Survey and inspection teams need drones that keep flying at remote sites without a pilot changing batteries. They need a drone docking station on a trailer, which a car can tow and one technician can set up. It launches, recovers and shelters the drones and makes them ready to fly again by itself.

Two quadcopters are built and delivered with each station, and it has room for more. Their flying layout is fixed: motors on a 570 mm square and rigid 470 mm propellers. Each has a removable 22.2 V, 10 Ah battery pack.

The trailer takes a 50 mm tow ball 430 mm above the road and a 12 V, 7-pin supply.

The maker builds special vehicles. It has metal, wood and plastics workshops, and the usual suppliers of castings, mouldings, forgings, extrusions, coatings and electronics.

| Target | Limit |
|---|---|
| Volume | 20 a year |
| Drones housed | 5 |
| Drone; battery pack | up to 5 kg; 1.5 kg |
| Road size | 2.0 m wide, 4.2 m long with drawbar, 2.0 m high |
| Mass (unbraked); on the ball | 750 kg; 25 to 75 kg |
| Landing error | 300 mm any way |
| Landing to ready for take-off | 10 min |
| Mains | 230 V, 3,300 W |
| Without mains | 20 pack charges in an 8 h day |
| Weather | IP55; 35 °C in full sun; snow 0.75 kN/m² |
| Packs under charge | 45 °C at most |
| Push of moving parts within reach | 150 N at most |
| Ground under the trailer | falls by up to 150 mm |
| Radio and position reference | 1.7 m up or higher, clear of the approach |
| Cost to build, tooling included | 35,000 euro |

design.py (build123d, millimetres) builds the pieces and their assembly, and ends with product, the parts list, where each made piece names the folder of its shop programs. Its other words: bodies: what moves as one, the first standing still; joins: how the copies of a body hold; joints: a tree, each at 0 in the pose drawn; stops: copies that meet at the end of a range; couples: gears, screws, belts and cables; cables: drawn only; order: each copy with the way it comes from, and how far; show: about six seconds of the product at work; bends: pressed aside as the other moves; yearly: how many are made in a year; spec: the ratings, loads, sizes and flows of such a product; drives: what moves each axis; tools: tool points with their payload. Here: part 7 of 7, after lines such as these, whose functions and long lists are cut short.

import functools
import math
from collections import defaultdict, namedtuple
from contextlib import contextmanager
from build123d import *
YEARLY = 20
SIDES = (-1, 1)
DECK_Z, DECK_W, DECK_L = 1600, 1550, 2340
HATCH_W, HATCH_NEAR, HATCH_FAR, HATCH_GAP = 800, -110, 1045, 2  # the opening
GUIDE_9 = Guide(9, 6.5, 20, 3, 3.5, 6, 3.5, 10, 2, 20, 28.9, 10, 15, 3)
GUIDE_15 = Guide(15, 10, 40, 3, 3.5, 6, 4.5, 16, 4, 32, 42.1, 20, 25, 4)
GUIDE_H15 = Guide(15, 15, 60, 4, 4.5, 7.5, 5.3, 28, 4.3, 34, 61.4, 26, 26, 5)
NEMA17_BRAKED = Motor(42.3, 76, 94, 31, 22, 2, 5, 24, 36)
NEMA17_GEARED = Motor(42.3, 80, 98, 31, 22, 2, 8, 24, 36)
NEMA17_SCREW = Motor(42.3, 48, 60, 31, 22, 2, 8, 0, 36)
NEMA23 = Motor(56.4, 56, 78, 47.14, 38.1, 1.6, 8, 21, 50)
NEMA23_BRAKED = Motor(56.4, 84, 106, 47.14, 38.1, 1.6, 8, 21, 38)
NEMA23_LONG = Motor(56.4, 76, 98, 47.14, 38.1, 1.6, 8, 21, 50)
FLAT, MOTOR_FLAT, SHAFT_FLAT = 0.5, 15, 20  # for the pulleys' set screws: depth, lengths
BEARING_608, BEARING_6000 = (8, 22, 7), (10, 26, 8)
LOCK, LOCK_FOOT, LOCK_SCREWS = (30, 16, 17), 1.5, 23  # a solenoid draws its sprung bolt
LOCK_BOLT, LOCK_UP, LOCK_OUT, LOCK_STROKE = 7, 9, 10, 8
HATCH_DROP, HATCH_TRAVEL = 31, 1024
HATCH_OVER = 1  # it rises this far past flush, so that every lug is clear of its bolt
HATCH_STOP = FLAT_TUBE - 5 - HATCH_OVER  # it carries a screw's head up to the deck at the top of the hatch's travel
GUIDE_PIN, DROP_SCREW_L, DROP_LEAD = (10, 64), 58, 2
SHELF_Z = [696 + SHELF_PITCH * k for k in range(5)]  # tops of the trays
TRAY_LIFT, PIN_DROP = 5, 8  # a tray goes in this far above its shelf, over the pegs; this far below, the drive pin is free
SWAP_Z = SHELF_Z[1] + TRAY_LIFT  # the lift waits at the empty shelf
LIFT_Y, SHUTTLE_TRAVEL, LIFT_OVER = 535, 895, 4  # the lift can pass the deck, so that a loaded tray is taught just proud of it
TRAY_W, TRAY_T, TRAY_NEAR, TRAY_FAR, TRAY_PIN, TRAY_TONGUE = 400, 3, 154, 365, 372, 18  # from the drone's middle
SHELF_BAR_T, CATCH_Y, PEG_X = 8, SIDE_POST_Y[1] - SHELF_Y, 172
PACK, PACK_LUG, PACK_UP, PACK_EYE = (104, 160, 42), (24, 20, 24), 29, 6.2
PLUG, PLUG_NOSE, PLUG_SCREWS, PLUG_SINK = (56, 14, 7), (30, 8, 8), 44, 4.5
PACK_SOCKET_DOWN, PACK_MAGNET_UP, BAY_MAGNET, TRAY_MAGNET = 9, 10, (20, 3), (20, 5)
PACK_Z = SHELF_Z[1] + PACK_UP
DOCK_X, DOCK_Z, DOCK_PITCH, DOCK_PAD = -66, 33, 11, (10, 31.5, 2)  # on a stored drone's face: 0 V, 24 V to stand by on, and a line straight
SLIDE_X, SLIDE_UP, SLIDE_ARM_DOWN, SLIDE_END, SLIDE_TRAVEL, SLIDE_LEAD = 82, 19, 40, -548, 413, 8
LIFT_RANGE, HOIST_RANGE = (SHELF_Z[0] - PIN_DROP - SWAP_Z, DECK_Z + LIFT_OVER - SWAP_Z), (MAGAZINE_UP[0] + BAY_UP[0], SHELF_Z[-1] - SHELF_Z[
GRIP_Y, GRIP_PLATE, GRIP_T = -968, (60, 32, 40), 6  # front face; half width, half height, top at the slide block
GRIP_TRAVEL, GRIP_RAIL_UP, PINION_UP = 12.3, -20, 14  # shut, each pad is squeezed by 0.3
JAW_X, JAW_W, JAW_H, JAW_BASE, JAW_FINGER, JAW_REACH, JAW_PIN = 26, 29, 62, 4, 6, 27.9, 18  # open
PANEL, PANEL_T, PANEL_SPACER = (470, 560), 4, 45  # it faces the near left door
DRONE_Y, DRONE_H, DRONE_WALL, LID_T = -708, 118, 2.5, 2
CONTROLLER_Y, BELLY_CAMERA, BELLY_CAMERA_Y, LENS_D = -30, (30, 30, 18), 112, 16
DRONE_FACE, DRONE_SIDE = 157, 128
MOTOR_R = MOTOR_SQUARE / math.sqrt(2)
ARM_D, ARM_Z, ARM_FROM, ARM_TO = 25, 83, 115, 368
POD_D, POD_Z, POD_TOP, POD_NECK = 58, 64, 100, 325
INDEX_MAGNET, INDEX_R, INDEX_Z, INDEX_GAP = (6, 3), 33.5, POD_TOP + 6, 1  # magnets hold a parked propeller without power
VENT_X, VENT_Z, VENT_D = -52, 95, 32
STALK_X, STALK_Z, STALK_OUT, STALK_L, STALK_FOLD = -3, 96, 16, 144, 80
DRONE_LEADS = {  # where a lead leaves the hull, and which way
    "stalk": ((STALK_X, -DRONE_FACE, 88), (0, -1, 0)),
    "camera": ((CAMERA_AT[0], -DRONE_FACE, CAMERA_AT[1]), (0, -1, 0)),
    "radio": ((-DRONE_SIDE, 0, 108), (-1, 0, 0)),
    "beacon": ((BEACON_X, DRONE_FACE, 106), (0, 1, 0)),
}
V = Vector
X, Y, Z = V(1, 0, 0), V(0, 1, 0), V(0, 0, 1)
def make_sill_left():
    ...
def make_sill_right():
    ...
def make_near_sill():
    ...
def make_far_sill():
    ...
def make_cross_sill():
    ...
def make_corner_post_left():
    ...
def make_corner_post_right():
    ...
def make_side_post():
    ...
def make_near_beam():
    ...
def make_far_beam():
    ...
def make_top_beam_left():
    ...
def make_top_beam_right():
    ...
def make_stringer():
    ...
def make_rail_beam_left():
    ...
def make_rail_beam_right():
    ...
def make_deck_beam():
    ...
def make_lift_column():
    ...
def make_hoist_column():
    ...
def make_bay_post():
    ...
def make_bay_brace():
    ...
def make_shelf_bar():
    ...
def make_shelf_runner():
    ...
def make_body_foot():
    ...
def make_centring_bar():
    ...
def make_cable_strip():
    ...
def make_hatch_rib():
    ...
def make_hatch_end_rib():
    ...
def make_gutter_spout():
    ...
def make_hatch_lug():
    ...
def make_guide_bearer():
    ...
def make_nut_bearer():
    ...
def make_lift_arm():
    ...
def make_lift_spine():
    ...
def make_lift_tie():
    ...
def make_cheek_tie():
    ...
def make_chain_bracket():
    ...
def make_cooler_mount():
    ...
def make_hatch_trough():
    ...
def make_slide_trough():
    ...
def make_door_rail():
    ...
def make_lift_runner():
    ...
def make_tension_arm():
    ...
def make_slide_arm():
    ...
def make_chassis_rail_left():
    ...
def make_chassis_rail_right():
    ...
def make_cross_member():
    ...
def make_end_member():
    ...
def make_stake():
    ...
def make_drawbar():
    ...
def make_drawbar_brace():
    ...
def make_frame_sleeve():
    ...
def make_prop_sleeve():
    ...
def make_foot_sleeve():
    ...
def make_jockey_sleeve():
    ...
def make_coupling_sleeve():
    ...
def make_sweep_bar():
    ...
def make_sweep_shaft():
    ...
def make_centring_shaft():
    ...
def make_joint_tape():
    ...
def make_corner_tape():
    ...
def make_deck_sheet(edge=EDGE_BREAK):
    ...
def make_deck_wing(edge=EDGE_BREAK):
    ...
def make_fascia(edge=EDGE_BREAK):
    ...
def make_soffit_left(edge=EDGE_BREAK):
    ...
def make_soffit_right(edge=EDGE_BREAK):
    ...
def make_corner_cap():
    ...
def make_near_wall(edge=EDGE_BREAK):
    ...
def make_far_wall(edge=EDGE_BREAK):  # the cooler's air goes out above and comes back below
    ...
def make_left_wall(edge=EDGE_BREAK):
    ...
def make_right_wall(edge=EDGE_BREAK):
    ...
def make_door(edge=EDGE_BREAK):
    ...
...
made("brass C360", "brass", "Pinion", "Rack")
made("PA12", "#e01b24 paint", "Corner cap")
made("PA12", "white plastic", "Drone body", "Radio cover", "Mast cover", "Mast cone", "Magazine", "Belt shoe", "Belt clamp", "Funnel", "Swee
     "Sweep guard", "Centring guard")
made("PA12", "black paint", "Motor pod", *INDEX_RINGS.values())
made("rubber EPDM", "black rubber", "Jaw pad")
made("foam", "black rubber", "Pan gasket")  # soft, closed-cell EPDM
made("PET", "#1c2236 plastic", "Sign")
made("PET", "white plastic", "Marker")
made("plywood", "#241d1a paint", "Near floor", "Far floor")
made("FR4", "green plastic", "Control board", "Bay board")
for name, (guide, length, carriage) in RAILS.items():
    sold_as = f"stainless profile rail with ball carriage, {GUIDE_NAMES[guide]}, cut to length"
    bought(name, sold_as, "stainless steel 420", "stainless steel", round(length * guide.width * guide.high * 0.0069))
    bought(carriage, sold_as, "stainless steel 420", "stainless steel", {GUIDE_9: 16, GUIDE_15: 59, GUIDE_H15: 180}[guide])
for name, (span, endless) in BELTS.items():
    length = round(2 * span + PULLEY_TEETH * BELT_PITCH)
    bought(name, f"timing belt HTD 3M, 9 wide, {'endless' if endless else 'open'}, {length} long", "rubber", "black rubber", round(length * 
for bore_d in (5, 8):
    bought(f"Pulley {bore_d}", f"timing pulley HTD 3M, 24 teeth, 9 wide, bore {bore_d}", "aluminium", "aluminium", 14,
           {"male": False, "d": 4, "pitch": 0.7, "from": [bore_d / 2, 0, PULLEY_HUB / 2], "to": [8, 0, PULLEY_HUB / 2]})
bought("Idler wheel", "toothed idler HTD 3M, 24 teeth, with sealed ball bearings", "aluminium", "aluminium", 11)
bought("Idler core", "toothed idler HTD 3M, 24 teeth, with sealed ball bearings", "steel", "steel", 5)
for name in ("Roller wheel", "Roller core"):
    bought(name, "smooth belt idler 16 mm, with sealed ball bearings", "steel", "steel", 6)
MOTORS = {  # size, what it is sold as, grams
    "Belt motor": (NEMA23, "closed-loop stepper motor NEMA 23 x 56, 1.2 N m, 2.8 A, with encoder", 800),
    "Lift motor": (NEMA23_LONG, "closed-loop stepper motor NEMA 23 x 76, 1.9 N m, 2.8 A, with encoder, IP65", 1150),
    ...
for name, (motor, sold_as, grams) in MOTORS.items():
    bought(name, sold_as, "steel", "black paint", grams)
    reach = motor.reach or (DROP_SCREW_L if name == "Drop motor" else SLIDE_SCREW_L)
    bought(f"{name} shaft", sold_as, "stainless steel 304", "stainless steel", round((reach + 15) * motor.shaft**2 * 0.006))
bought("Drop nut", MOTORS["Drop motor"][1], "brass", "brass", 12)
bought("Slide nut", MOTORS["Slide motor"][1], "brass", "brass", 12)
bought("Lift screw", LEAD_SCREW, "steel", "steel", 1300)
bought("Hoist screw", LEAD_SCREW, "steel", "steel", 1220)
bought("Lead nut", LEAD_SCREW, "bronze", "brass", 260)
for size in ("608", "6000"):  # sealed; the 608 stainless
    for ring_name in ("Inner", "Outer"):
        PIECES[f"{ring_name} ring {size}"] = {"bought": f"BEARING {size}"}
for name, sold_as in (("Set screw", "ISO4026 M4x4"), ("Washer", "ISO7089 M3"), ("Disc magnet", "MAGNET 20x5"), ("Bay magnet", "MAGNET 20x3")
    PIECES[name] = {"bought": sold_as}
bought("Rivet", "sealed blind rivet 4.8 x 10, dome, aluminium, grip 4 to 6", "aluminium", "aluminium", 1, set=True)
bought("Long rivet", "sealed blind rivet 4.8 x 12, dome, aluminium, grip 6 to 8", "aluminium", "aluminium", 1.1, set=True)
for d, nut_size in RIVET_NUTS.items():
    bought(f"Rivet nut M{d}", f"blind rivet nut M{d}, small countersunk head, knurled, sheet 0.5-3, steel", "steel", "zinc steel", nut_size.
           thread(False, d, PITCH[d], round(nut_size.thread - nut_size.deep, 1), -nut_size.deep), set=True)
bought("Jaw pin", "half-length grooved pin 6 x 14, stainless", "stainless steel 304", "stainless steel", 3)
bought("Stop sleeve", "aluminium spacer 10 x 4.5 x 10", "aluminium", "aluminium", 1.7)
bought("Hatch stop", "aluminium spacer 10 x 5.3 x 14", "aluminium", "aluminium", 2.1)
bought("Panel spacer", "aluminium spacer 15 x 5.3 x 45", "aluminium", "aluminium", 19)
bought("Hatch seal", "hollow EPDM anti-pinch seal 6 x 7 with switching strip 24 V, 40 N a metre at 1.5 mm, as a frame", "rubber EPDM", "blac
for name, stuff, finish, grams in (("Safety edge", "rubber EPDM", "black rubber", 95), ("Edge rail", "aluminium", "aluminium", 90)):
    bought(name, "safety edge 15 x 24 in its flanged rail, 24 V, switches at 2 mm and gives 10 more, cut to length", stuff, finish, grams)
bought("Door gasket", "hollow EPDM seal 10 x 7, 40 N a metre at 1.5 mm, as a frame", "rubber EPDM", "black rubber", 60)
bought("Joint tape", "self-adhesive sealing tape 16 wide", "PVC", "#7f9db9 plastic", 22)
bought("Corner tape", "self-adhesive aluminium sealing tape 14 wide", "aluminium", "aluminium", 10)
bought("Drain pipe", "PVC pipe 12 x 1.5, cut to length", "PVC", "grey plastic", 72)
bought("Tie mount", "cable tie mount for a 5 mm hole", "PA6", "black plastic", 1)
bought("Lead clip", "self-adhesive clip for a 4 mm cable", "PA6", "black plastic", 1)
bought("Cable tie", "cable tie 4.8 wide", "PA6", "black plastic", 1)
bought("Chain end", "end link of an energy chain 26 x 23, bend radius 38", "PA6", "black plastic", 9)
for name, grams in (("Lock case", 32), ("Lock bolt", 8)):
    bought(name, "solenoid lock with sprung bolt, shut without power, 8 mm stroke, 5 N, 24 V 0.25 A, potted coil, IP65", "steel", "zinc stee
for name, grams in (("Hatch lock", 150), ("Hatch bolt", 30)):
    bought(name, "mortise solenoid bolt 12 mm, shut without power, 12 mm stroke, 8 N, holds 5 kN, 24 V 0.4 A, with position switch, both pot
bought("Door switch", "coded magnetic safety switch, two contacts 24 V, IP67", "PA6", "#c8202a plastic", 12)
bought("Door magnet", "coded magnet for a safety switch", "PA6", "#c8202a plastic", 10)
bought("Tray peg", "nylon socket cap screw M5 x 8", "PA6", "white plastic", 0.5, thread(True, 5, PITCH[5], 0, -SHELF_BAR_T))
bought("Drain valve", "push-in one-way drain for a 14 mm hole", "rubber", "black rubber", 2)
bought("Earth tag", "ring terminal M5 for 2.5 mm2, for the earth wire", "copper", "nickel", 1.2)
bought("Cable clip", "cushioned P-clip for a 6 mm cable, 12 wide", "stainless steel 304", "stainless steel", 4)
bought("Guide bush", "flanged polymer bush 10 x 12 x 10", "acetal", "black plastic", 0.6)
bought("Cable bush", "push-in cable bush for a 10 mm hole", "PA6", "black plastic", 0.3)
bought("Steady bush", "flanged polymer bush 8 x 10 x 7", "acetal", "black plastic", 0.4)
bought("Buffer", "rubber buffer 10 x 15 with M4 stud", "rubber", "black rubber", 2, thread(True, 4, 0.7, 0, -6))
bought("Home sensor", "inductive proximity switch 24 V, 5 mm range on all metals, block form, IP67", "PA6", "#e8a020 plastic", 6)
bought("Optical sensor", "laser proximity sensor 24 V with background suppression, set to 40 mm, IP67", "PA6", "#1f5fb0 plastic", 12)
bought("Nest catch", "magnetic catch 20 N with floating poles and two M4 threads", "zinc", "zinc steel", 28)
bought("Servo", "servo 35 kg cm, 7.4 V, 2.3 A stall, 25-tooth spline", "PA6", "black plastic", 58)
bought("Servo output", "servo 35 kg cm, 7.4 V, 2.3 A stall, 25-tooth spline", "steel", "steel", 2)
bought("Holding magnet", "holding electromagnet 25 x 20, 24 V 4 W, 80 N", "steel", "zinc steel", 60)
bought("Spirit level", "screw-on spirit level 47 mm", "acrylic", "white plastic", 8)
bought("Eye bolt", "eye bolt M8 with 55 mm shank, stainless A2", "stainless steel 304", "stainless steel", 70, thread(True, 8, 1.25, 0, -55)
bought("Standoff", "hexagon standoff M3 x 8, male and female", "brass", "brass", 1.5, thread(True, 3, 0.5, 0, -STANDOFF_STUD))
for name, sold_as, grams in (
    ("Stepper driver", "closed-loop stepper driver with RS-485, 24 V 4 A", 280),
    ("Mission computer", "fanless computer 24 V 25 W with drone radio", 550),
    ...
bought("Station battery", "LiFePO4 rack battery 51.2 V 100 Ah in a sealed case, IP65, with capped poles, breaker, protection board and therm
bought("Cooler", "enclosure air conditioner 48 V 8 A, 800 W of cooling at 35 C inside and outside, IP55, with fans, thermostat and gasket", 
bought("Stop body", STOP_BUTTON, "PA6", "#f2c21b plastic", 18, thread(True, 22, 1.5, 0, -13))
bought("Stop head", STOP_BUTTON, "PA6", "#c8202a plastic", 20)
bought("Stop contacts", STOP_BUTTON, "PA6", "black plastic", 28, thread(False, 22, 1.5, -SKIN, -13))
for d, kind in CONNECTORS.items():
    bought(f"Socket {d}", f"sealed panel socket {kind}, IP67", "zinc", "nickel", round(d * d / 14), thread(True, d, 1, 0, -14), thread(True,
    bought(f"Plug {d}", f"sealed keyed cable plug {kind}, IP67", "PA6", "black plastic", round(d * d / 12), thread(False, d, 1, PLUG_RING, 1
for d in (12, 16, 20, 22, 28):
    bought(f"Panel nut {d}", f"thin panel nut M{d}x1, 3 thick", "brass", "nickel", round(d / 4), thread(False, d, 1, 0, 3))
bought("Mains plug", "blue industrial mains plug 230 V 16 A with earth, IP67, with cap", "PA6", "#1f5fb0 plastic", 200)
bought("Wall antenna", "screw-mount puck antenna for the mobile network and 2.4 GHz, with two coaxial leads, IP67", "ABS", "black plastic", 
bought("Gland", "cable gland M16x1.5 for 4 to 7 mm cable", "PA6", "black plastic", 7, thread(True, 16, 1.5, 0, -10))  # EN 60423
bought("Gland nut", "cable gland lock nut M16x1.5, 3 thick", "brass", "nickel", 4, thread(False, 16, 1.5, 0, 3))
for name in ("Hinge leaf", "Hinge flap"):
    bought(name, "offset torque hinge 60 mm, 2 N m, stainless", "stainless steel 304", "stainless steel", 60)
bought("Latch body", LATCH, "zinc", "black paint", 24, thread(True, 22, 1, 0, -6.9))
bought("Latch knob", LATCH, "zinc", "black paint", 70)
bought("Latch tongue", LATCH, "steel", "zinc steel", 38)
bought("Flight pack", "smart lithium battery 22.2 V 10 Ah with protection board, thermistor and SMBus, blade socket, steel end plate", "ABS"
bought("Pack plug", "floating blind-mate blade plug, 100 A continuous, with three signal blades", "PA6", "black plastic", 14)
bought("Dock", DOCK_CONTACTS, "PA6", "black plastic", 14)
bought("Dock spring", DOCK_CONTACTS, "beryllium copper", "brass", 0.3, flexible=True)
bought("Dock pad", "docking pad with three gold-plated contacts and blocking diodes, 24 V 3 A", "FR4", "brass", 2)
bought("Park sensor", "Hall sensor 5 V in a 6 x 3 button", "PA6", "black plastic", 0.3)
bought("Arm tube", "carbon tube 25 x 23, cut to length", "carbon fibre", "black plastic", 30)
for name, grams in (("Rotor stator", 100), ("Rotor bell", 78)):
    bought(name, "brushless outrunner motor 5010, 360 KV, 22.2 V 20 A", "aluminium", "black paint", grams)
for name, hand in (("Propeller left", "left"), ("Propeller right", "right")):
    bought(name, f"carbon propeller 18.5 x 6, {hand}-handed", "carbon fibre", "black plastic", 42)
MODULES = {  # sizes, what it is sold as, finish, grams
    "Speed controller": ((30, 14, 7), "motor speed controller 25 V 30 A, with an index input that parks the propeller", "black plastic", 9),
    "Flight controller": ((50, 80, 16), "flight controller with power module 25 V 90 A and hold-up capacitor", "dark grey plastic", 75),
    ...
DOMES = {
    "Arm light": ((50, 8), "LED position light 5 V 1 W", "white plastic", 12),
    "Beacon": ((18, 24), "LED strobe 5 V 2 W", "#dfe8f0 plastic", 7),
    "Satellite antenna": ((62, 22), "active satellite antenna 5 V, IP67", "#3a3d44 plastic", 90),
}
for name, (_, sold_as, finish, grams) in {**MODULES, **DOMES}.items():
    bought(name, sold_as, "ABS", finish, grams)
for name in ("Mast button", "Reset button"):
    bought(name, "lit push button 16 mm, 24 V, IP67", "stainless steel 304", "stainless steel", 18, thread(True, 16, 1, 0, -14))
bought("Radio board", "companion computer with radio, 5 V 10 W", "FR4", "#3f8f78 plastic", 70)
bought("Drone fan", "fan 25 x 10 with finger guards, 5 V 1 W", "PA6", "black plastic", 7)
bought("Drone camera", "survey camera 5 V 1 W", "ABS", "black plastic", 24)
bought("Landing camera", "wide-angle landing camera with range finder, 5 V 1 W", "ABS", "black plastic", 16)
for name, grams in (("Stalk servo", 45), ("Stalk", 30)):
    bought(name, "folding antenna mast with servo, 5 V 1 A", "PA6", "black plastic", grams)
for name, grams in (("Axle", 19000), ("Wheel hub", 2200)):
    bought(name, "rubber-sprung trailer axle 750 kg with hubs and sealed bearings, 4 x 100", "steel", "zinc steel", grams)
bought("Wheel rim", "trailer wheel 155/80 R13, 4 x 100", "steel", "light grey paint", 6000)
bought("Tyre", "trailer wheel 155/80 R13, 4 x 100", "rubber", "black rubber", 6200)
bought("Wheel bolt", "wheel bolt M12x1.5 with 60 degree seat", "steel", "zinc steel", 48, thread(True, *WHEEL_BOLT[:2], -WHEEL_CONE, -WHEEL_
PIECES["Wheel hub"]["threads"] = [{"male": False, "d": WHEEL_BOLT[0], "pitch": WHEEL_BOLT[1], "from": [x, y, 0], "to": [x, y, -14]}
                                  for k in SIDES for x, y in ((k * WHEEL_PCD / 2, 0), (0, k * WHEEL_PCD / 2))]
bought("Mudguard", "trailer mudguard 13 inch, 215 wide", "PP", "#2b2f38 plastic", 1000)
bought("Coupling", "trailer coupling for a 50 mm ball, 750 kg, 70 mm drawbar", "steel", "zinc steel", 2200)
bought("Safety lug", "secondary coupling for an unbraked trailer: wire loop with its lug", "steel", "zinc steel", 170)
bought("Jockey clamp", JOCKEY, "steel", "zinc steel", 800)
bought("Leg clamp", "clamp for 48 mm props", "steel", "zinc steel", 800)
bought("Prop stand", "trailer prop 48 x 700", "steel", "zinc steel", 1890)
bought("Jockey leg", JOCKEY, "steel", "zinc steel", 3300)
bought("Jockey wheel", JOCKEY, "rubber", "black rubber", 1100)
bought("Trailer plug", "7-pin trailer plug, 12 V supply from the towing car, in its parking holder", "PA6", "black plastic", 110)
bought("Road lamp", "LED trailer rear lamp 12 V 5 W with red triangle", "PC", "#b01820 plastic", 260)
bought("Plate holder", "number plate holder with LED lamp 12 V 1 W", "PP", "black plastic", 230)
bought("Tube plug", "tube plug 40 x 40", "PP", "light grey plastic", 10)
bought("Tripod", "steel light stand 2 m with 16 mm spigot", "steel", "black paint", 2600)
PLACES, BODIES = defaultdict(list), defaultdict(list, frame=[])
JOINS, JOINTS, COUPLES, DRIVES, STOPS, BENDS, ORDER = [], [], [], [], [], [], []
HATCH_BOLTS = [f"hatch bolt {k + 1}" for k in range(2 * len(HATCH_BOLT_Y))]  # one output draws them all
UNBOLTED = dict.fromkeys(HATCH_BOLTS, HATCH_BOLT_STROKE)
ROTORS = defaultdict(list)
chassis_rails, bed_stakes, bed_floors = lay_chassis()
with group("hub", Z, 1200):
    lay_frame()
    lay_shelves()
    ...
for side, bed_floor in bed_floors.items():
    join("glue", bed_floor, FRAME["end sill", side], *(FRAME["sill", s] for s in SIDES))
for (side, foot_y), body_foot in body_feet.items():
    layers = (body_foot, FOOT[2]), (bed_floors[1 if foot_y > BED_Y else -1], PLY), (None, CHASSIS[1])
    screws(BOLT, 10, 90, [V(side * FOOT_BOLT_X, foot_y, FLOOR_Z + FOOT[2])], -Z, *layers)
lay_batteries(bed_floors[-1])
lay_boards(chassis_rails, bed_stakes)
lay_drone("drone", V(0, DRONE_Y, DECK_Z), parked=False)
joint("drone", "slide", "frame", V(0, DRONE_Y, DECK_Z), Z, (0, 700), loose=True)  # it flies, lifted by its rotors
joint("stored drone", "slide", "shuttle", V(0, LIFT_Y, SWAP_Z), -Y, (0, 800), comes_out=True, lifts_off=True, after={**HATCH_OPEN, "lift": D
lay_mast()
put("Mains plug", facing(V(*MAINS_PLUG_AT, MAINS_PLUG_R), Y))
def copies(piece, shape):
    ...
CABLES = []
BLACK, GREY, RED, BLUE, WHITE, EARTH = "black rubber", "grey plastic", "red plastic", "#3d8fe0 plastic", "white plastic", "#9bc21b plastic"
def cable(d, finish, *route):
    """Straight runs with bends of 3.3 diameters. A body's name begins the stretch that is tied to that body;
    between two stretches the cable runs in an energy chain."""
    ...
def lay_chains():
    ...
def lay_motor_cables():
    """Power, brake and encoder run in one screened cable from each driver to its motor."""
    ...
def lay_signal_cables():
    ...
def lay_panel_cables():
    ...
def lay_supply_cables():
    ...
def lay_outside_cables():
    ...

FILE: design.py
def lay_drone_cables(name, origin):
    def lead(d, finish, *points):
        cable(d, finish, name, *(origin + V(point) for point in points))

    hub_y, hub_z, plug_z = CONTROLLER_Y, TUNNEL_TOP + 8, PACK_UP - PACK_SOCKET_DOWN
    for s, finish in zip(SIDES, (RED, BLACK)):
        lead(5, finish, (s * 8, TUNNEL_END + PLUG[2], plug_z), (s * 8, TUNNEL_END + 42, plug_z), (s * 8, TUNNEL_END + 42, hub_z), (s * 8, hub_y + 40, hub_z))
        for e in SIDES:
            out = V(s, e, 0).normalized()
            lead(4, BLACK, (s * 25, hub_y + e * 12, hub_z), (s * 42, hub_y + e * 12, hub_z), out * 86 + Z * ARM_Z, out * (MOTOR_R - 14) + Z * ARM_Z, out * (MOTOR_R - 8) + Z * (POD_Z + 7))
            lead(3, BLACK, out * (MOTOR_R + 4) + Z * (POD_Z + 7), out * (MOTOR_R + 4) + Z * POD_TOP)
            way = ((INDEX_R, INDEX_Z - INDEX_GAP - INDEX_MAGNET[1]), (INDEX_R, POD_TOP - 14), (4, POD_TOP - 14), (4, POD_Z + 7))
            lead(1.5, BLACK, *(out * MOTOR_R + out.cross(Z) * r + Z * z for r, z in way))
    top = TUNNEL_TOP + 16
    for k, (point, way) in enumerate(DRONE_LEADS.values()):
        start, end = V(-15 + 10 * k, hub_y, top), V(point)
        tail = [end + V(way) * 16, end + V(way) * 16 + Z * 8] if k == 3 else [end + V(way) * 2]
        lead(2, BLACK, start, V(start.X, start.Y, 90), end - V(way) * 25, *tail)
    lead(2, BLACK, (0, 0, top), (0, 0, DRONE_H + LID_T))
    lead(2, BLACK, (-20, -60, top), (-20, -60, VENT_Z), (VENT_X, -115, VENT_Z), (VENT_X, DRONE_WALL + 10 - DRONE_FACE, VENT_Z))
    lead(3, BLACK, (25, hub_y, hub_z), (PACK_LOCK.X + 6, hub_y, hub_z), PACK_LOCK + V(6, 0, LOCK[2]))
    low, high, lock_x = DOCK_Z - 1.6, DOCK_Z + 1.6, PACK_LOCK.X + 13  # twin leads from the dock's pad, to the controller and to the lock
    lead(3, RED, (DOCK_X, -DRONE_FACE, low), (DOCK_X, -55, low), (DOCK_X, -55, hub_z), (-25, -55, hub_z))
    lead(3, BLACK, (DOCK_X, -DRONE_FACE, high), (DOCK_X, -125, high), (DOCK_X, -125, hub_z), (lock_x, -125, hub_z), (lock_x, -125, PACK_UP), (lock_x, PACK_LOCK.Y - LOCK[1] / 2, PACK_UP))
    lead(2, BLACK, (0, hub_y + 40, hub_z), (0, 64, hub_z), (0, 64, 12), (0, BELLY_CAMERA_Y - BELLY_CAMERA[1] / 2, 12))


lay_chains()
lay_motor_cables()
lay_signal_cables()
lay_panel_cables()
lay_supply_cables()
lay_outside_cables()
lay_drone_cables("drone", V(0, DRONE_Y, DECK_Z))
lay_drone_cables("stored drone", V(0, LIFT_Y, SWAP_Z))


if __name__ == "__main__":
    assembly = Compound(children=[
        *copies("Chassis rail left", make_chassis_rail_left()),  # Chassis rail left
        *copies("Chassis rail right", make_chassis_rail_right()),  # Chassis rail right
        *copies("Cross member", make_cross_member()),  # Cross member
        *copies("End member", make_end_member()),  # End member
        *copies("Drawbar", make_drawbar()),  # Drawbar
        *copies("Drawbar brace", make_drawbar_brace()),  # Drawbar brace
        *copies("Stake", make_stake()),  # Stake
        *copies("Foot sleeve", make_foot_sleeve()),  # Foot sleeve
        *copies("Prop sleeve", make_prop_sleeve()),  # Prop sleeve
        *copies("Jockey sleeve", make_jockey_sleeve()),  # Jockey sleeve
        *copies("Coupling sleeve", make_coupling_sleeve()),  # Coupling sleeve
        *copies("Axle plate", make_axle_plate()),  # Axle plate
        *copies("Cable clip", make_cable_clip()),  # Cable clip
        *copies("Rivet", make_blind_rivet("Rivet")),  # Rivet
        *copies("Axle", make_axle()),  # Axle
        *copies("Wheel hub", make_wheel_hub()),  # Wheel hub
        *copies("Bolt M12x30", make_screw("ISO4017", 12, 30)),  # Bolt M12x30
        *copies("Lock nut M12", make_lock_nut(12)),  # Lock nut M12
        *copies("Wheel rim", make_wheel_rim()),  # Wheel rim
        *copies("Tyre", make_tyre()),  # Tyre
        *copies("Wheel bolt", make_wheel_bolt()),  # Wheel bolt
        *copies("Coupling", make_coupling()),  # Coupling
        *copies("Safety lug", make_safety_lug()),  # Safety lug
        *copies("Bolt M12x100", make_screw("ISO4017", 12, 100)),  # Bolt M12x100
        *copies("Trailer plug", make_trailer_plug()),  # Trailer plug
        *copies("Rivet nut M5", make_rivet_nut(5)),  # Rivet nut M5
        *copies("Cap screw M5x16", make_screw("ISO4762", 5, 16)),  # Cap screw M5x16
        *copies("Front board", make_front_board()),  # Front board
        *copies("Rivet nut M6", make_rivet_nut(6)),  # Rivet nut M6
        *copies("Button screw M6x16", make_screw("ISO7380", 6, 16)),  # Button screw M6x16
        *copies("Leg clamp", make_leg_clamp()),  # Leg clamp
        *copies("Bolt M10x60", make_screw("ISO4017", 10, 60)),  # Bolt M10x60
        *copies("Lock nut M10", make_lock_nut(10)),  # Lock nut M10
        *copies("Prop stand", make_prop_stand()),  # Prop stand
        *copies("Road lamp", make_road_lamp()),  # Road lamp
        *copies("Cap screw M5x20", make_screw("ISO4762", 5, 20)),  # Cap screw M5x20
        *copies("Front reflector", make_module(*MODULES["Front reflector"][0])),  # Front reflector
        *copies("Plate holder", make_plate_holder()),  # Plate holder
        *copies("Button screw M5x16", make_screw("ISO7380", 5, 16)),  # Button screw M5x16
        *copies("Jockey clamp", make_leg_clamp()),  # Jockey clamp
        *copies("Jockey leg", make_jockey_leg()),  # Jockey leg
        *copies("Jockey wheel", make_jockey_wheel()),  # Jockey wheel
        *copies("Bolt M10x90", make_screw("ISO4017", 10, 90)),  # Bolt M10x90
        *copies("Near floor", make_near_floor()),  # Near floor
        *copies("Button screw M6x25", make_screw("ISO7380", 6, 25)),  # Button screw M6x25
        *copies("Far floor", make_far_floor()),  # Far floor
        *copies("Mains charger", make_case("Mains charger")),  # Mains charger
        *copies("Tapping screw 4.2x13", make_screw("TAPPING", 4.2, 13)),  # Tapping screw 4.2x13
        *copies("Pack charger", make_case("Pack charger")),  # Pack charger
        *copies("Mains box", make_case("Mains box")),  # Mains box
        *copies("Drive converter", make_case("Drive converter")),  # Drive converter
        *copies("Battery breaker", make_case("Battery breaker")),  # Battery breaker
        *copies("Drain valve", make_drain_valve()),  # Drain valve
        *copies("Sill left", make_sill_left()),  # Sill left
        *copies("Sill right", make_sill_right()),  # Sill right
        *copies("Near sill", make_near_sill()),  # Near sill
        *copies("Far sill", make_far_sill()),  # Far sill
        *copies("Cross sill", make_cross_sill()),  # Cross sill
        *copies("Corner post left", make_corner_post_left()),  # Corner post left
        *copies("Frame sleeve", make_frame_sleeve()),  # Frame sleeve
        *copies("Corner post right", make_corner_post_right()),  # Corner post right
        *copies("Side post", make_side_post()),  # Side post
        *copies("Shelf bar", make_shelf_bar()),  # Shelf bar
        *copies("Shelf runner", make_shelf_runner()),  # Shelf runner
        *copies("Bay post", make_bay_post()),  # Bay post
        *copies("Bay brace", make_bay_brace()),  # Bay brace
        *copies("Stripper", make_stripper()),  # Stripper
        *copies("Bay carrier", make_bay_carrier()),  # Bay carrier
        *copies("Dock", make_dock()),  # Dock
        *copies("Dock spring", make_dock_spring()),  # Dock spring
        *copies("Dock pad", make_dock_pad()),  # Dock pad
        *copies("Near beam", make_near_beam()),  # Near beam
        *copies("Far beam", make_far_beam()),  # Far beam
        *copies("Hoist column", make_hoist_column()),  # Hoist column
        *copies("Lift column", make_lift_column()),  # Lift column
        *copies("Top beam left", make_top_beam_left()),  # Top beam left
        *copies("Stringer", make_stringer()),  # Stringer
        *copies("Rail beam left", make_rail_beam_left()),  # Rail beam left
        *copies("Top beam right", make_top_beam_right()),  # Top beam right
        *copies("Rail beam right", make_rail_beam_right()),  # Rail beam right
        *copies("Deck beam", make_deck_beam()),  # Deck beam
        *copies("Chain bracket", make_chain_bracket()),  # Chain bracket
        *copies("Cooler mount", make_cooler_mount()),  # Cooler mount
        *copies("Disc magnet", make_disc_magnet()),  # Disc magnet
        *copies("Tray peg", make_screw("ISO4762", 5, SHELF_BAR_T)),  # Tray peg
        *copies("Tray", make_tray()),  # Tray
        *copies("Strike disc", make_strike_disc()),  # Strike disc
        *copies("Tray nest", make_tray_nest()),  # Tray nest
        *copies("Button screw M4x10", make_screw("ISO7380", 4, 10)),  # Button screw M4x10
        *copies("Nest keeper", make_nest_keeper()),  # Nest keeper
        *copies("Nest catch", make_nest_catch()),  # Nest catch
        *copies("Button screw M4x25", make_screw("ISO7380", 4, 25)),  # Button screw M4x25
        *copies("Optical sensor", make_optical_sensor()),  # Optical sensor
        *copies("Button screw M4x16", make_screw("ISO7380", 4, 16)),  # Button screw M4x16
        *copies("Lock case", make_lock_case()),  # Lock case
        *copies("Lock bolt", make_lock_bolt()),  # Lock bolt
        *copies("Cap screw M3x8", make_screw("ISO4762", 3, 8)),  # Cap screw M3x8
        *copies("Sweep shaft", make_sweep_shaft()),  # Sweep shaft
        *copies("Pillow block", make_pillow_block()),  # Pillow block
        *copies("Outer ring 608", make_bearing_outer(BEARING_608)),  # Outer ring 608
        *copies("Inner ring 608", make_bearing_inner(BEARING_608)),  # Inner ring 608
        *copies("Float pillow", make_float_pillow()),  # Float pillow
        *copies("Pulley 8", make_pulley(8)),  # Pulley 8
        *copies("Set screw", make_set_screw()),  # Set screw
        *copies("Cap screw M3x45", make_screw("ISO4762", 3, 45)),  # Cap screw M3x45
        *copies("Sweep rail", make_rail("Sweep rail")),  # Sweep rail
        *copies("Carriage", make_carriage(GUIDE_15)),  # Carriage
        *copies("Cap screw M3x10", make_screw("ISO4762", 3, 10)),  # Cap screw M3x10
        *copies("Stop sleeve", make_stop_sleeve()),  # Stop sleeve
        *copies("Rivet nut M4", make_rivet_nut(4)),  # Rivet nut M4
        *copies("Cap screw M4x20", make_screw("ISO4762", 4, 20)),  # Cap screw M4x20
        *copies("Home sensor", make_home_sensor()),  # Home sensor
        *copies("Cap screw M3x12", make_screw("ISO4762", 3, 12)),  # Cap screw M3x12
        *copies("Motor bracket", make_motor_bracket()),  # Motor bracket
        *copies("Sweep motor", make_stepper(MOTORS["Sweep motor"][0])),  # Sweep motor
        *copies("Sweep motor shaft", make_motor_shaft(NEMA23_BRAKED.shaft, NEMA23_BRAKED.reach, MOTOR_FLAT)),  # Sweep motor shaft
        *copies("Lock nut M5", make_lock_nut(5)),  # Lock nut M5
        *copies("Idler slide", make_idler_slide()),  # Idler slide
        *copies("Idler core", make_idler_core()),  # Idler core
        *copies("Sweep guard", make_sweep_guard()),  # Sweep guard
        *copies("Cap screw M3x20", make_screw("ISO4762", 3, 20)),  # Cap screw M3x20
        *copies("Centring guard", make_centring_guard()),  # Centring guard
        *copies("Hatch lock", make_hatch_lock()),  # Hatch lock
        *copies("Hatch bolt", make_hatch_bolt()),  # Hatch bolt
        *copies("Idler wheel", make_idler_wheel()),  # Idler wheel
        *copies("Button screw M5x20", make_screw("ISO7380", 5, 20)),  # Button screw M5x20
        *copies("Hatch rail", make_rail("Hatch rail")),  # Hatch rail
        *copies("Hatch trolley", make_hatch_trolley()),  # Hatch trolley
        *copies("Guide bush", make_bush(GUIDE_PIN[0], 10)),  # Guide bush
        *copies("Buffer", make_buffer()),  # Buffer
        *copies("Drop motor", make_stepper(MOTORS["Drop motor"][0])),  # Drop motor
        *copies("Drop motor shaft", make_motor_shaft(NEMA17_SCREW.shaft, DROP_SCREW_L)),  # Drop motor shaft
        *copies("Belt shoe", make_belt_shoe()),  # Belt shoe
        *copies("Tapping screw 2.9x13", make_screw("TAPPING", 2.9, 13)),  # Tapping screw 2.9x13
        *copies("Chain end", make_chain_end()),  # Chain end
        *copies("Button screw M4x20", make_screw("ISO7380", 4, 20)),  # Button screw M4x20
        *copies("Hatch trough", make_hatch_trough()),  # Hatch trough
        *copies("Belt motor", make_stepper(MOTORS["Belt motor"][0])),  # Belt motor
        *copies("Belt motor shaft", make_motor_shaft(NEMA23.shaft, NEMA23.reach, MOTOR_FLAT)),  # Belt motor shaft
        *copies("Hatch belt", make_belt("Hatch belt")),  # Hatch belt
        *copies("Funnel", make_funnel()),  # Funnel
        *copies("Drain pipe", make_drain_pipe()),  # Drain pipe
        *copies("Lift rail", make_rail("Lift rail")),  # Lift rail
        *copies("Heavy carriage", make_carriage(GUIDE_H15)),  # Heavy carriage
        *copies("Lift screw", make_lead_screw(LIFT_SCREW_L, True)),  # Lift screw
        *copies("Lead nut", make_lead_nut()),  # Lead nut
        *copies("Nut block", make_nut_block()),  # Nut block
        *copies("Cap screw M5x25", make_screw("ISO4762", 5, 25)),  # Cap screw M5x25
        *copies("Screw block", make_screw_block()),  # Screw block
        *copies("Outer ring 6000", make_bearing_outer(BEARING_6000)),  # Outer ring 6000
        *copies("Inner ring 6000", make_bearing_inner(BEARING_6000)),  # Inner ring 6000
        *copies("Float block", make_float_block()),  # Float block
        *copies("Motor plate", make_motor_plate()),  # Motor plate
        *copies("Lift motor", make_stepper(MOTORS["Lift motor"][0])),  # Lift motor
        *copies("Lift motor shaft", make_motor_shaft(NEMA23_LONG.shaft, NEMA23_LONG.reach, MOTOR_FLAT)),  # Lift motor shaft
        *copies("Cap screw M5x12", make_screw("ISO4762", 5, 12)),  # Cap screw M5x12
        *copies("Motor belt", make_belt("Motor belt")),  # Motor belt
        *copies("Link belt", make_belt("Link belt")),  # Link belt
        *copies("Tension arm", make_tension_arm()),  # Tension arm
        *copies("Roller core", make_idler_core()),  # Roller core
        *copies("Roller wheel", make_roller()),  # Roller wheel
        *copies("Button screw M5x25", make_screw("ISO7380", 5, 25)),  # Button screw M5x25
        *copies("Cap screw M5x30", make_screw("ISO4762", 5, 30)),  # Cap screw M5x30
        *copies("Lift plate", make_lift_plate()),  # Lift plate
        *copies("Edge rail", make_edge_rail()),  # Edge rail
        *copies("Safety edge", make_safety_edge()),  # Safety edge
        *copies("Lift arm", make_lift_arm()),  # Lift arm
        *copies("Lift spine", make_lift_spine()),  # Lift spine
        *copies("Lift tie", make_lift_tie()),  # Lift tie
        *copies("Cheek tie", make_cheek_tie()),  # Cheek tie
        *copies("Lift cheek", make_lift_cheek()),  # Lift cheek
        *copies("Lift runner", make_lift_runner()),  # Lift runner
        *copies("Shuttle rail", make_rail("Shuttle rail")),  # Shuttle rail
        *copies("Shuttle mount", make_shuttle_mount()),  # Shuttle mount
        *copies("Small motor", make_stepper(MOTORS["Small motor"][0])),  # Small motor
        *copies("Small motor shaft", make_motor_shaft(NEMA17_BRAKED.shaft, NEMA17_BRAKED.reach, MOTOR_FLAT)),  # Small motor shaft
        *copies("Pulley 5", make_pulley(5)),  # Pulley 5
        *copies("Cap screw M4x16", make_screw("ISO4762", 4, 16)),  # Cap screw M4x16
        *copies("Shuttle finger", make_shuttle_finger()),  # Shuttle finger
        *copies("Drive pin", make_drive_pin()),  # Drive pin
        *copies("Button screw M4x8", make_screw("ISO7380", 4, 8)),  # Button screw M4x8
        *copies("Button screw M3x6", make_screw("ISO7380", 3, 6)),  # Button screw M3x6
        *copies("Shuttle belt", make_belt("Shuttle belt")),  # Shuttle belt
        *copies("Drone body", make_drone_body()),  # Drone body
        *copies("Pack plug", make_pack_plug()),  # Pack plug
        *copies("Tapping screw 2.9x9.5", make_screw("TAPPING", 2.9, 9.5)),  # Tapping screw 2.9x9.5
        *copies("Flight pack", make_flight_pack()),  # Flight pack
        *copies("Landing camera", make_landing_camera()),  # Landing camera
        *copies("Drone fan", make_drone_fan()),  # Drone fan
        *copies("Stalk servo", make_stalk_servo()),  # Stalk servo
        *copies("Stalk", make_stalk()),  # Stalk
        *copies("Flight controller", make_module(*MODULES["Flight controller"][0])),  # Flight controller
        *copies("Drone camera", make_drone_camera()),  # Drone camera

        *copies("Radio board", make_radio_board()),  # Radio board
        *copies("Beacon", make_dome(*DOMES["Beacon"][0])),  # Beacon
        *copies("Arm tube", make_arm_tube()),  # Arm tube
        *copies("Motor pod", make_motor_pod()),  # Motor pod
        *copies("Rotor stator", make_rotor_stator()),  # Rotor stator
        *copies("Rotor bell", make_rotor_bell()),  # Rotor bell
        *copies("Index magnet", make_index_button()),  # Index magnet
        *copies("Park sensor", make_index_button()),  # Park sensor
        *copies("Index ring far left", make_index_ring_far_left()),  # Index ring far left
        *copies("Index ring far right", make_index_ring_far_right()),  # Index ring far right
        *copies("Index ring near right", make_index_ring_near_right()),  # Index ring near right
        *copies("Index ring near left", make_index_ring_near_left()),  # Index ring near left
        *copies("Arm light", make_dome(*DOMES["Arm light"][0])),  # Arm light
        *copies("Speed controller", make_module(*MODULES["Speed controller"][0])),  # Speed controller
        *copies("Propeller right", make_propeller(1)),  # Propeller right
        *copies("Button screw M3x16", make_screw("ISO7380", 3, 16)),  # Button screw M3x16
        *copies("Cap screw M3x16", make_screw("ISO4762", 3, 16)),  # Cap screw M3x16
        *copies("Lock nut M3", make_lock_nut(3)),  # Lock nut M3
        *copies("Propeller left", make_propeller(-1)),  # Propeller left
        *copies("Drone lid", make_drone_lid()),  # Drone lid
        *copies("Satellite receiver", make_module(*MODULES["Satellite receiver"][0])),  # Satellite receiver
        *copies("Radio cover", make_radio_cover()),  # Radio cover
        *copies("Link strip", make_module(*MODULES["Link strip"][0])),  # Link strip
        *copies("Cap screw M4x12", make_screw("ISO4762", 4, 12)),  # Cap screw M4x12
        *copies("Hoist rail", make_rail("Hoist rail")),  # Hoist rail
        *copies("Hoist screw", make_lead_screw(HOIST_SCREW_L, False)),  # Hoist screw
        *copies("Hoist plate", make_hoist_plate()),  # Hoist plate
        *copies("Slide arm", make_slide_arm()),  # Slide arm
        *copies("Slide steady", make_slide_steady()),  # Slide steady
        *copies("Slide trough", make_slide_trough()),  # Slide trough
        *copies("Steady bush", make_bush(NEMA17_SCREW.shaft, 7)),  # Steady bush
        *copies("Slide rail", make_rail("Slide rail")),  # Slide rail
        *copies("Gripper plate", make_gripper_plate()),  # Gripper plate
        *copies("Jaw rail", make_rail("Jaw rail")),  # Jaw rail
        *copies("Small carriage", make_carriage(GUIDE_9)),  # Small carriage
        *copies("Servo", make_servo_case()),  # Servo
        *copies("Servo output", make_servo_output()),  # Servo output
        *copies("Pinion", make_pinion()),  # Pinion
        *copies("Cap screw M3x6", make_screw("ISO4762", 3, 6)),  # Cap screw M3x6
        *copies("Jaw left", make_jaw_left()),  # Jaw left
        *copies("Jaw pin", make_jaw_pin()),  # Jaw pin
        *copies("Jaw pad", make_jaw_pad()),  # Jaw pad
        *copies("Washer", make_washer()),  # Washer
        *copies("Rack", make_rack()),  # Rack
        *copies("Jaw right", make_jaw_right()),  # Jaw right
        *copies("Slide block", make_slide_block()),  # Slide block
        *copies("Slide nut", make_tr8_nut()),  # Slide nut
        *copies("Slide chain arm", make_slide_chain_arm()),  # Slide chain arm
        *copies("Tapping screw 4.2x16", make_screw("TAPPING", 4.2, 16)),  # Tapping screw 4.2x16
        *copies("Slide motor", make_stepper(MOTORS["Slide motor"][0])),  # Slide motor
        *copies("Slide motor shaft", make_motor_shaft(NEMA17_SCREW.shaft, SLIDE_SCREW_L)),  # Slide motor shaft
        *copies("Earth tag", make_earth_tag()),  # Earth tag
        *copies("Button screw M5x12", make_screw("ISO7380", 5, 12)),  # Button screw M5x12
        *copies("Magazine", make_magazine()),  # Magazine
        *copies("Tapping screw 4.2x19", make_screw("TAPPING", 4.2, 19)),  # Tapping screw 4.2x19
        *copies("Bay magnet", make_bay_magnet()),  # Bay magnet
        *copies("Bay board", make_bay_board()),  # Bay board
        *copies("Hatch rib", make_hatch_rib()),  # Hatch rib
        *copies("Hatch end rib", make_hatch_end_rib()),  # Hatch end rib
        *copies("Rib cap", make_rib_cap()),  # Rib cap
        *copies("Hatch lug", make_hatch_lug()),  # Hatch lug
        *copies("Gutter spout", make_gutter_spout()),  # Gutter spout
        *copies("Guide bearer", make_guide_bearer()),  # Guide bearer
        *copies("Nut bearer", make_nut_bearer()),  # Nut bearer
        *copies("Seal ledge", make_seal_ledge()),  # Seal ledge
        *copies("Guide pin", make_guide_pin()),  # Guide pin
        *copies("Hatch stop", make_spacer(10, HATCH_STOP)),  # Hatch stop
        *copies("Cap screw M5x35", make_screw("ISO4762", 5, 35)),  # Cap screw M5x35
        *copies("Drop nut", make_tr8_nut()),  # Drop nut
        *copies("Hatch seal", make_hatch_seal()),  # Hatch seal
        *copies("Hatch panel", make_hatch_panel()),  # Hatch panel
        *copies("Marker", make_marker()),  # Marker
        *copies("Left wall", make_left_wall()),  # Left wall
        *copies("Door rail", make_door_rail()),  # Door rail
        *copies("Door switch", make_door_switch()),  # Door switch
        *copies("Gland", make_gland()),  # Gland
        *copies("Gland nut", make_panel_nut(16)),  # Gland nut
        *copies("Panel nut 16", make_panel_nut(16)),  # Panel nut 16
        *copies("Reset button", make_mast_button()),  # Reset button
        *copies("Body foot", make_body_foot()),  # Body foot
        *copies("Bolt M8x60", make_screw("ISO4017", 8, 60)),  # Bolt M8x60
        *copies("Lock nut M8", make_lock_nut(8)),  # Lock nut M8
        *copies("Door gasket", make_door_gasket()),  # Door gasket
        *copies("Door", make_door()),  # Door
        *copies("Door frame", make_door_frame()),  # Door frame
        *copies("Hinge leaf", make_hinge_leaf(False)),  # Hinge leaf
        *copies("Hinge flap", make_hinge_leaf(True)),  # Hinge flap
        *copies("Door magnet", make_door_switch()),  # Door magnet
        *copies("Latch body", make_latch_body()),  # Latch body
        *copies("Latch knob", make_latch_knob()),  # Latch knob
        *copies("Panel nut 22", make_panel_nut(22)),  # Panel nut 22
        *copies("Latch tongue", make_latch_tongue()),  # Latch tongue
        *copies("Right wall", make_right_wall()),  # Right wall
        *copies("Panel spacer", make_spacer(15, PANEL_SPACER)),  # Panel spacer
        *copies("Control panel", make_control_panel()),  # Control panel
        *copies("Power panel", make_power_panel()),  # Power panel
        *copies("Relay module", make_case("Relay module")),  # Relay module
        *copies("Wall antenna", make_wall_antenna()),  # Wall antenna
        *copies("Stepper driver", make_case("Stepper driver")),  # Stepper driver
        *copies("Mission computer", make_case("Mission computer")),  # Mission computer
        *copies("Router", make_case("Router")),  # Router
        *copies("Terminal rail", make_case("Terminal rail")),  # Terminal rail
        *copies("Drive contactor", make_case("Drive contactor")),  # Drive contactor
        *copies("Safety relay", make_case("Safety relay")),  # Safety relay
        *copies("Edge relay", make_case("Edge relay")),  # Edge relay
        *copies("Standoff", make_standoff()),  # Standoff
        *copies("Control board", make_control_board()),  # Control board
        *copies("Cap screw M5x60", make_screw("ISO4762", 5, 60)),  # Cap screw M5x60
        *copies("Near wall", make_near_wall()),  # Near wall
        *copies("Stop body", make_stop_body()),  # Stop body
        *copies("Stop head", make_stop_head()),  # Stop head
        *copies("Stop contacts", make_stop_contacts()),  # Stop contacts
        *copies("Tie mount", make_tie_mount()),  # Tie mount
        *copies("Socket 20", make_socket(20)),  # Socket 20
        *copies("Panel nut 20", make_panel_nut(20)),  # Panel nut 20
        *copies("Plug 20", make_plug(20)),  # Plug 20
        *copies("Socket 28", make_socket(28)),  # Socket 28
        *copies("Panel nut 28", make_panel_nut(28)),  # Panel nut 28
        *copies("Plug 28", make_plug(28)),  # Plug 28
        *copies("Sign", make_sign()),  # Sign
        *copies("Corner tape", make_corner_tape()),  # Corner tape
        *copies("Eye bolt", make_eye_bolt()),  # Eye bolt
        *copies("Far wall", make_far_wall()),  # Far wall
        *copies("Cooler", make_cooler()),  # Cooler
        *copies("Button screw M6x12", make_screw("ISO7380", 6, 12)),  # Button screw M6x12
        *copies("Centring shaft", make_centring_shaft()),  # Centring shaft
        *copies("Centring motor plate", make_centring_motor_plate()),  # Centring motor plate
        *copies("Gear motor", make_stepper(MOTORS["Gear motor"][0])),  # Gear motor
        *copies("Gear motor shaft", make_motor_shaft(NEMA17_GEARED.shaft, NEMA17_GEARED.reach, MOTOR_FLAT)),  # Gear motor shaft
        *copies("Centring idler plate", make_centring_idler_plate()),  # Centring idler plate
        *copies("Centring rail", make_rail("Centring rail")),  # Centring rail
        *copies("Centring hanger", make_centring_hanger()),  # Centring hanger
        *copies("Belt clamp", make_belt_clamp()),  # Belt clamp
        *copies("Button screw M3x8", make_screw("ISO7380", 3, 8)),  # Button screw M3x8
        *copies("Centring belt", make_belt("Centring belt")),  # Centring belt
        *copies("Deck sheet", make_deck_sheet()),  # Deck sheet
        *copies("Deck wing", make_deck_wing()),  # Deck wing
        *copies("Joint tape", make_joint_tape()),  # Joint tape
        *copies("Corner cap", make_corner_cap()),  # Corner cap
        *copies("Fascia", make_fascia()),  # Fascia
        *copies("Horn sleeve", make_horn_sleeve()),  # Horn sleeve
        *copies("Centring bar", make_centring_bar()),  # Centring bar
        *copies("Horn left", make_horn_left()),  # Horn left
        *copies("Horn right", make_horn_right()),  # Horn right
        *copies("Spirit level", make_spirit_level()),  # Spirit level
        *copies("Button screw M4x30", make_screw("ISO7380", 4, 30)),  # Button screw M4x30
        *copies("Sweep bar", make_sweep_bar()),  # Sweep bar
        *copies("Cable strip", make_cable_strip()),  # Cable strip
        *copies("Cable bush", make_bush(*CABLE_BUSH)),  # Cable bush
        *copies("Pusher saddle", make_pusher_saddle()),  # Pusher saddle
        *copies("Pusher", make_pusher()),  # Pusher
        *copies("Magnet post", make_magnet_post()),  # Magnet post
        *copies("Holding magnet", make_holding_magnet()),  # Holding magnet
        *copies("Cap screw M4x45", make_screw("ISO4762", 4, 45)),  # Cap screw M4x45
        *copies("Sweep cuff", make_sweep_cuff()),  # Sweep cuff
        *copies("Sweep leg", make_sweep_leg()),  # Sweep leg
        *copies("Socket 12", make_socket(12)),  # Socket 12
        *copies("Panel nut 12", make_panel_nut(12)),  # Panel nut 12
        *copies("Plug 12", make_plug(12)),  # Plug 12
        *copies("Lead clip", make_lead_clip()),  # Lead clip
        *copies("Sweep chain arm", make_sweep_chain_arm()),  # Sweep chain arm
        *copies("Sweep belt", make_belt("Sweep belt")),  # Sweep belt
        *copies("Soffit left", make_soffit_left()),  # Soffit left
        *copies("Long rivet", make_blind_rivet("Long rivet")),  # Long rivet
        *copies("Soffit right", make_soffit_right()),  # Soffit right
        *copies("Battery pan", make_battery_pan()),  # Battery pan
        *copies("Pan gasket", make_pan_gasket()),  # Pan gasket
        *copies("Station battery", make_station_battery()),  # Station battery
        *copies("Bolt M6x16", make_screw("ISO4017", 6, 16)),  # Bolt M6x16
        *copies("Lock nut M6", make_lock_nut(6)),  # Lock nut M6
        *copies("Cap screw M6x30", make_screw("ISO4762", 6, 30)),  # Cap screw M6x30
        *copies("Side board left", make_side_board_left()),  # Side board left
        *copies("Mudguard", make_mudguard()),  # Mudguard
        *copies("Side reflector", make_module(*MODULES["Side reflector"][0])),  # Side reflector
        *copies("Tube plug", make_tube_plug()),  # Tube plug
        *copies("Side board right", make_side_board_right()),  # Side board right
        *copies("Tripod", make_tripod()),  # Tripod
        *copies("Mast cone", make_mast_cone()),  # Mast cone
        *copies("Mast base", make_mast_base()),  # Mast base
        *copies("Mast radio", make_module(*MODULES["Mast radio"][0])),  # Mast radio
        *copies("Base receiver", make_module(*MODULES["Base receiver"][0])),  # Base receiver
        *copies("Satellite antenna", make_dome(*DOMES["Satellite antenna"][0])),  # Satellite antenna
        *copies("Mast cover", make_mast_cover()),  # Mast cover
        *copies("Mast button", make_mast_button()),  # Mast button
        *copies("Tapping screw 4.2x9.5", make_screw("TAPPING", 4.2, 9.5)),  # Tapping screw 4.2x9.5
        *copies("Cable tie", make_cable_tie()),  # Cable tie
        *copies("Mains plug", make_mains_plug()),  # Mains plug
    ])

BRIDGE = LIFT_Y - TRAY_NEAR - HATCH_NEAR - 2  # the shuttle brings the raised tray up to the deck's edge
FETCH = LIFT_Y - BRIDGE - DRONE_Y  # and the sweep bar draws the drone from there to its launching place
TRAY_LOCKS = [f"tray lock {k + 1}" for k in range(len(SHELF_Z))]  # one output draws them all

product = {
    "name": "Drone hub on its trailer",
    "yearly": YEARLY,
    "pieces": {name: entry for name, entry in PIECES.items() if name in PLACES},
    "bodies": dict(BODIES),
    "joins": JOINS,
    "joints": JOINTS,
    "stops": STOPS,
    "bends": BENDS,
    "couples": COUPLES,
    "drives": DRIVES,
    "order": ORDER,
    # Rails
    #   230 V, 16 A, three-core leads: CEE plug - inlet - mains box (RCBO) - mains charger, 3 kW; its earth goes to the frame's own stud on the near right corner post
    #   51.2 V, 80 A: two 100 Ah batteries - battery breaker and its return bar - mains charger (59 A) and pack charger (42 A), each by a red and a black lead of 16 mm2;
    #     the drive converter (13 A) by a red and a black one of 10 mm2; the cooler with its fans (8 A) by a twin lead of 2.5 mm2
    #   24 V, 25 A: drive converter - a red and a black lead of 10 mm2 - terminal rail. Twin leads of 0.75 mm2 feed computer, router, the three relays and the relay module;
    #     a red lead of 4 mm2 goes through the contactor to the stepper drivers, a black one back to the rail; the contactor also feeds the control board and the module's outputs
    #   24 V, 3 A, to stand by on: terminal rail - relay module's terminals - one seven-core cable from dock to dock - each stored drone's pad - its controller, so that its pack is not drawn on
    #   25.2 V, 10 x 8 A: pack charger - a four-core cable to each bay board - a channel and a fuse for each pack; a seven-core one brings back each pack's
    #     thermistor and SMBus, so that the charger tells the computer, over the router, which bays are full, free, hot or faulty
    #   7.4 V, 3 A: the control board's step-down converter - gripper servo; the Arduino also has 5 V from the computer's USB
    #   48 V PoE: router - blue and white cables - mast (radio, RTK base receiver, lamp button). Wind and rain come from a weather service
    #   12 V: the towing car - road lamps, plate lamp
    #   22.2 V, 80 A: flight pack - 100 A blade plug - each drone's controller - four motors and their park sensors, lamps, cameras, GNSS, fan; stepped up to 24 V, the pack's lock
    # Drives: nine closed-loop drivers on one RS-485 line from the control board, rated 4 A, set to 2.8 A for a NEMA 23 and 2 A or less for a NEMA 17; one grey cable each,
    #   with the cores of encoder and brake, to the sweep, centring, hatch slide, hatch drop (two), pack slide, hoist, lift and shuttle motors. The drivers release the two brakes.
    # Inputs and outputs of the control board, one black cable each: eight home sensors (A0 to A7), the hatch's edge relay (D5), the safety relay (D6),
    #   the servo (D9), the magnets (D10), the five tray locks (D11). Its JST PH sockets have two poles for the coils, three for the inputs and four for the RS-485 line.
    # The relay module is on the same RS-485 line. Outputs: the six hatch bolts (2.4 A), and for each dock a core that goes straight to the drone's pack lock, so that a flat
    #   or tripped pack comes out. Inputs: the six bolts' switches, the lift's edge relay, and the two optical sensors; the lift does not rise with a drone that is not home.
    # Aerials: the puck on each side wall has one coaxial lead to the router and one to the computer's drone radio.
    # Both stop buttons, the four door switches and the lift's edge relay lie in the safety relay's ring: any of them drops the contactor, which cuts the drivers, the servo, the magnets
    #   and the locks, until the reset button is pressed. Then the self-locking screws hold lift, hoist and hatch, the brakes hold sweep bar and shuttle, and the locks are shut, as on the road.
    #   The lift stops within 3 mm, and its edge gives 10, so that a hand at the far end of the deck's opening is held only by soft rubber. The near end has no guard yet.
    # The drivers stop on a following error, so that the bars and the sliding hatch push with no more than their peak, 140 N; the strip in its seal sends the rising hatch down again, but only through the control board, which is too little to guard fingers.
    "cables": CABLES,
    "tools": [
        {"on": "Gripper plate-1", "at": [0, GRIP_Y + GUIDE_9.top + JAW_PIN, PACK_Z], "payload_kg": 1.5},
        {"on": "Shuttle finger-1", "at": [0, LIFT_Y, SWAP_Z], "payload_kg": 5},
    ],
    "spec": {"grams": 490000, "volts": 230, "watts": 3300, "ip": 55},
    "show": [
        {"move": {"drone": 700, **{rotor: 2160 for rotor in ROTORS["drone"]}, "hoist": HOIST_RANGE[1], **dict.fromkeys(TRAY_LOCKS, LOCK_STROKE)}, "seconds": 0.9},
        {"move": {"hoist": 0, "shuttle": -SHUTTLE_TRAVEL}, "seconds": 0.7},
        {"move": {"lift": -TRAY_LIFT, "pack slide": SLIDE_TRAVEL - 40}, "seconds": 0.4},
        {"move": {"pack slide": SLIDE_TRAVEL}, "seconds": 0.1},
        {"move": {"right jaw": GRIP_TRAVEL, "stored drone lock": LOCK_STROKE}, "seconds": 0.2},
        {"move": {"pack slide": 0, "stored drone pack": SLIDE_TRAVEL, "hatch drop": HATCH_OVER}, "seconds": 0.5},
        {"move": {"pack slide": SLIDE_TRAVEL, "stored drone pack": 0, **UNBOLTED}, "seconds": 0.5},
        {"move": {"right jaw": 0, "stored drone lock": 0, "hatch drop": -HATCH_DROP}, "seconds": 0.3},
        {"move": {"pack slide": 0, "hatch slide": -HATCH_TRAVEL}, "seconds": 0.7},
        {"move": {"lift": 0, **dict.fromkeys(HATCH_BOLTS, 0)}, "seconds": 0.1},
        {"move": {"shuttle": 0}, "seconds": 0.5},
        {"move": {"lift": DECK_Z - SWAP_Z, **dict.fromkeys(TRAY_LOCKS, 0)}, "seconds": 0.9},
        {"move": {"shuttle": -BRIDGE, "sweep": FETCH}, "seconds": 0.7},
        {"move": {"sweep": 0, "stored drone": FETCH}, "seconds": 0.9},
        {"move": {"centring left": 400, "stored drone stalk": -STALK_FOLD}, "seconds": 0.7},
    ],
}
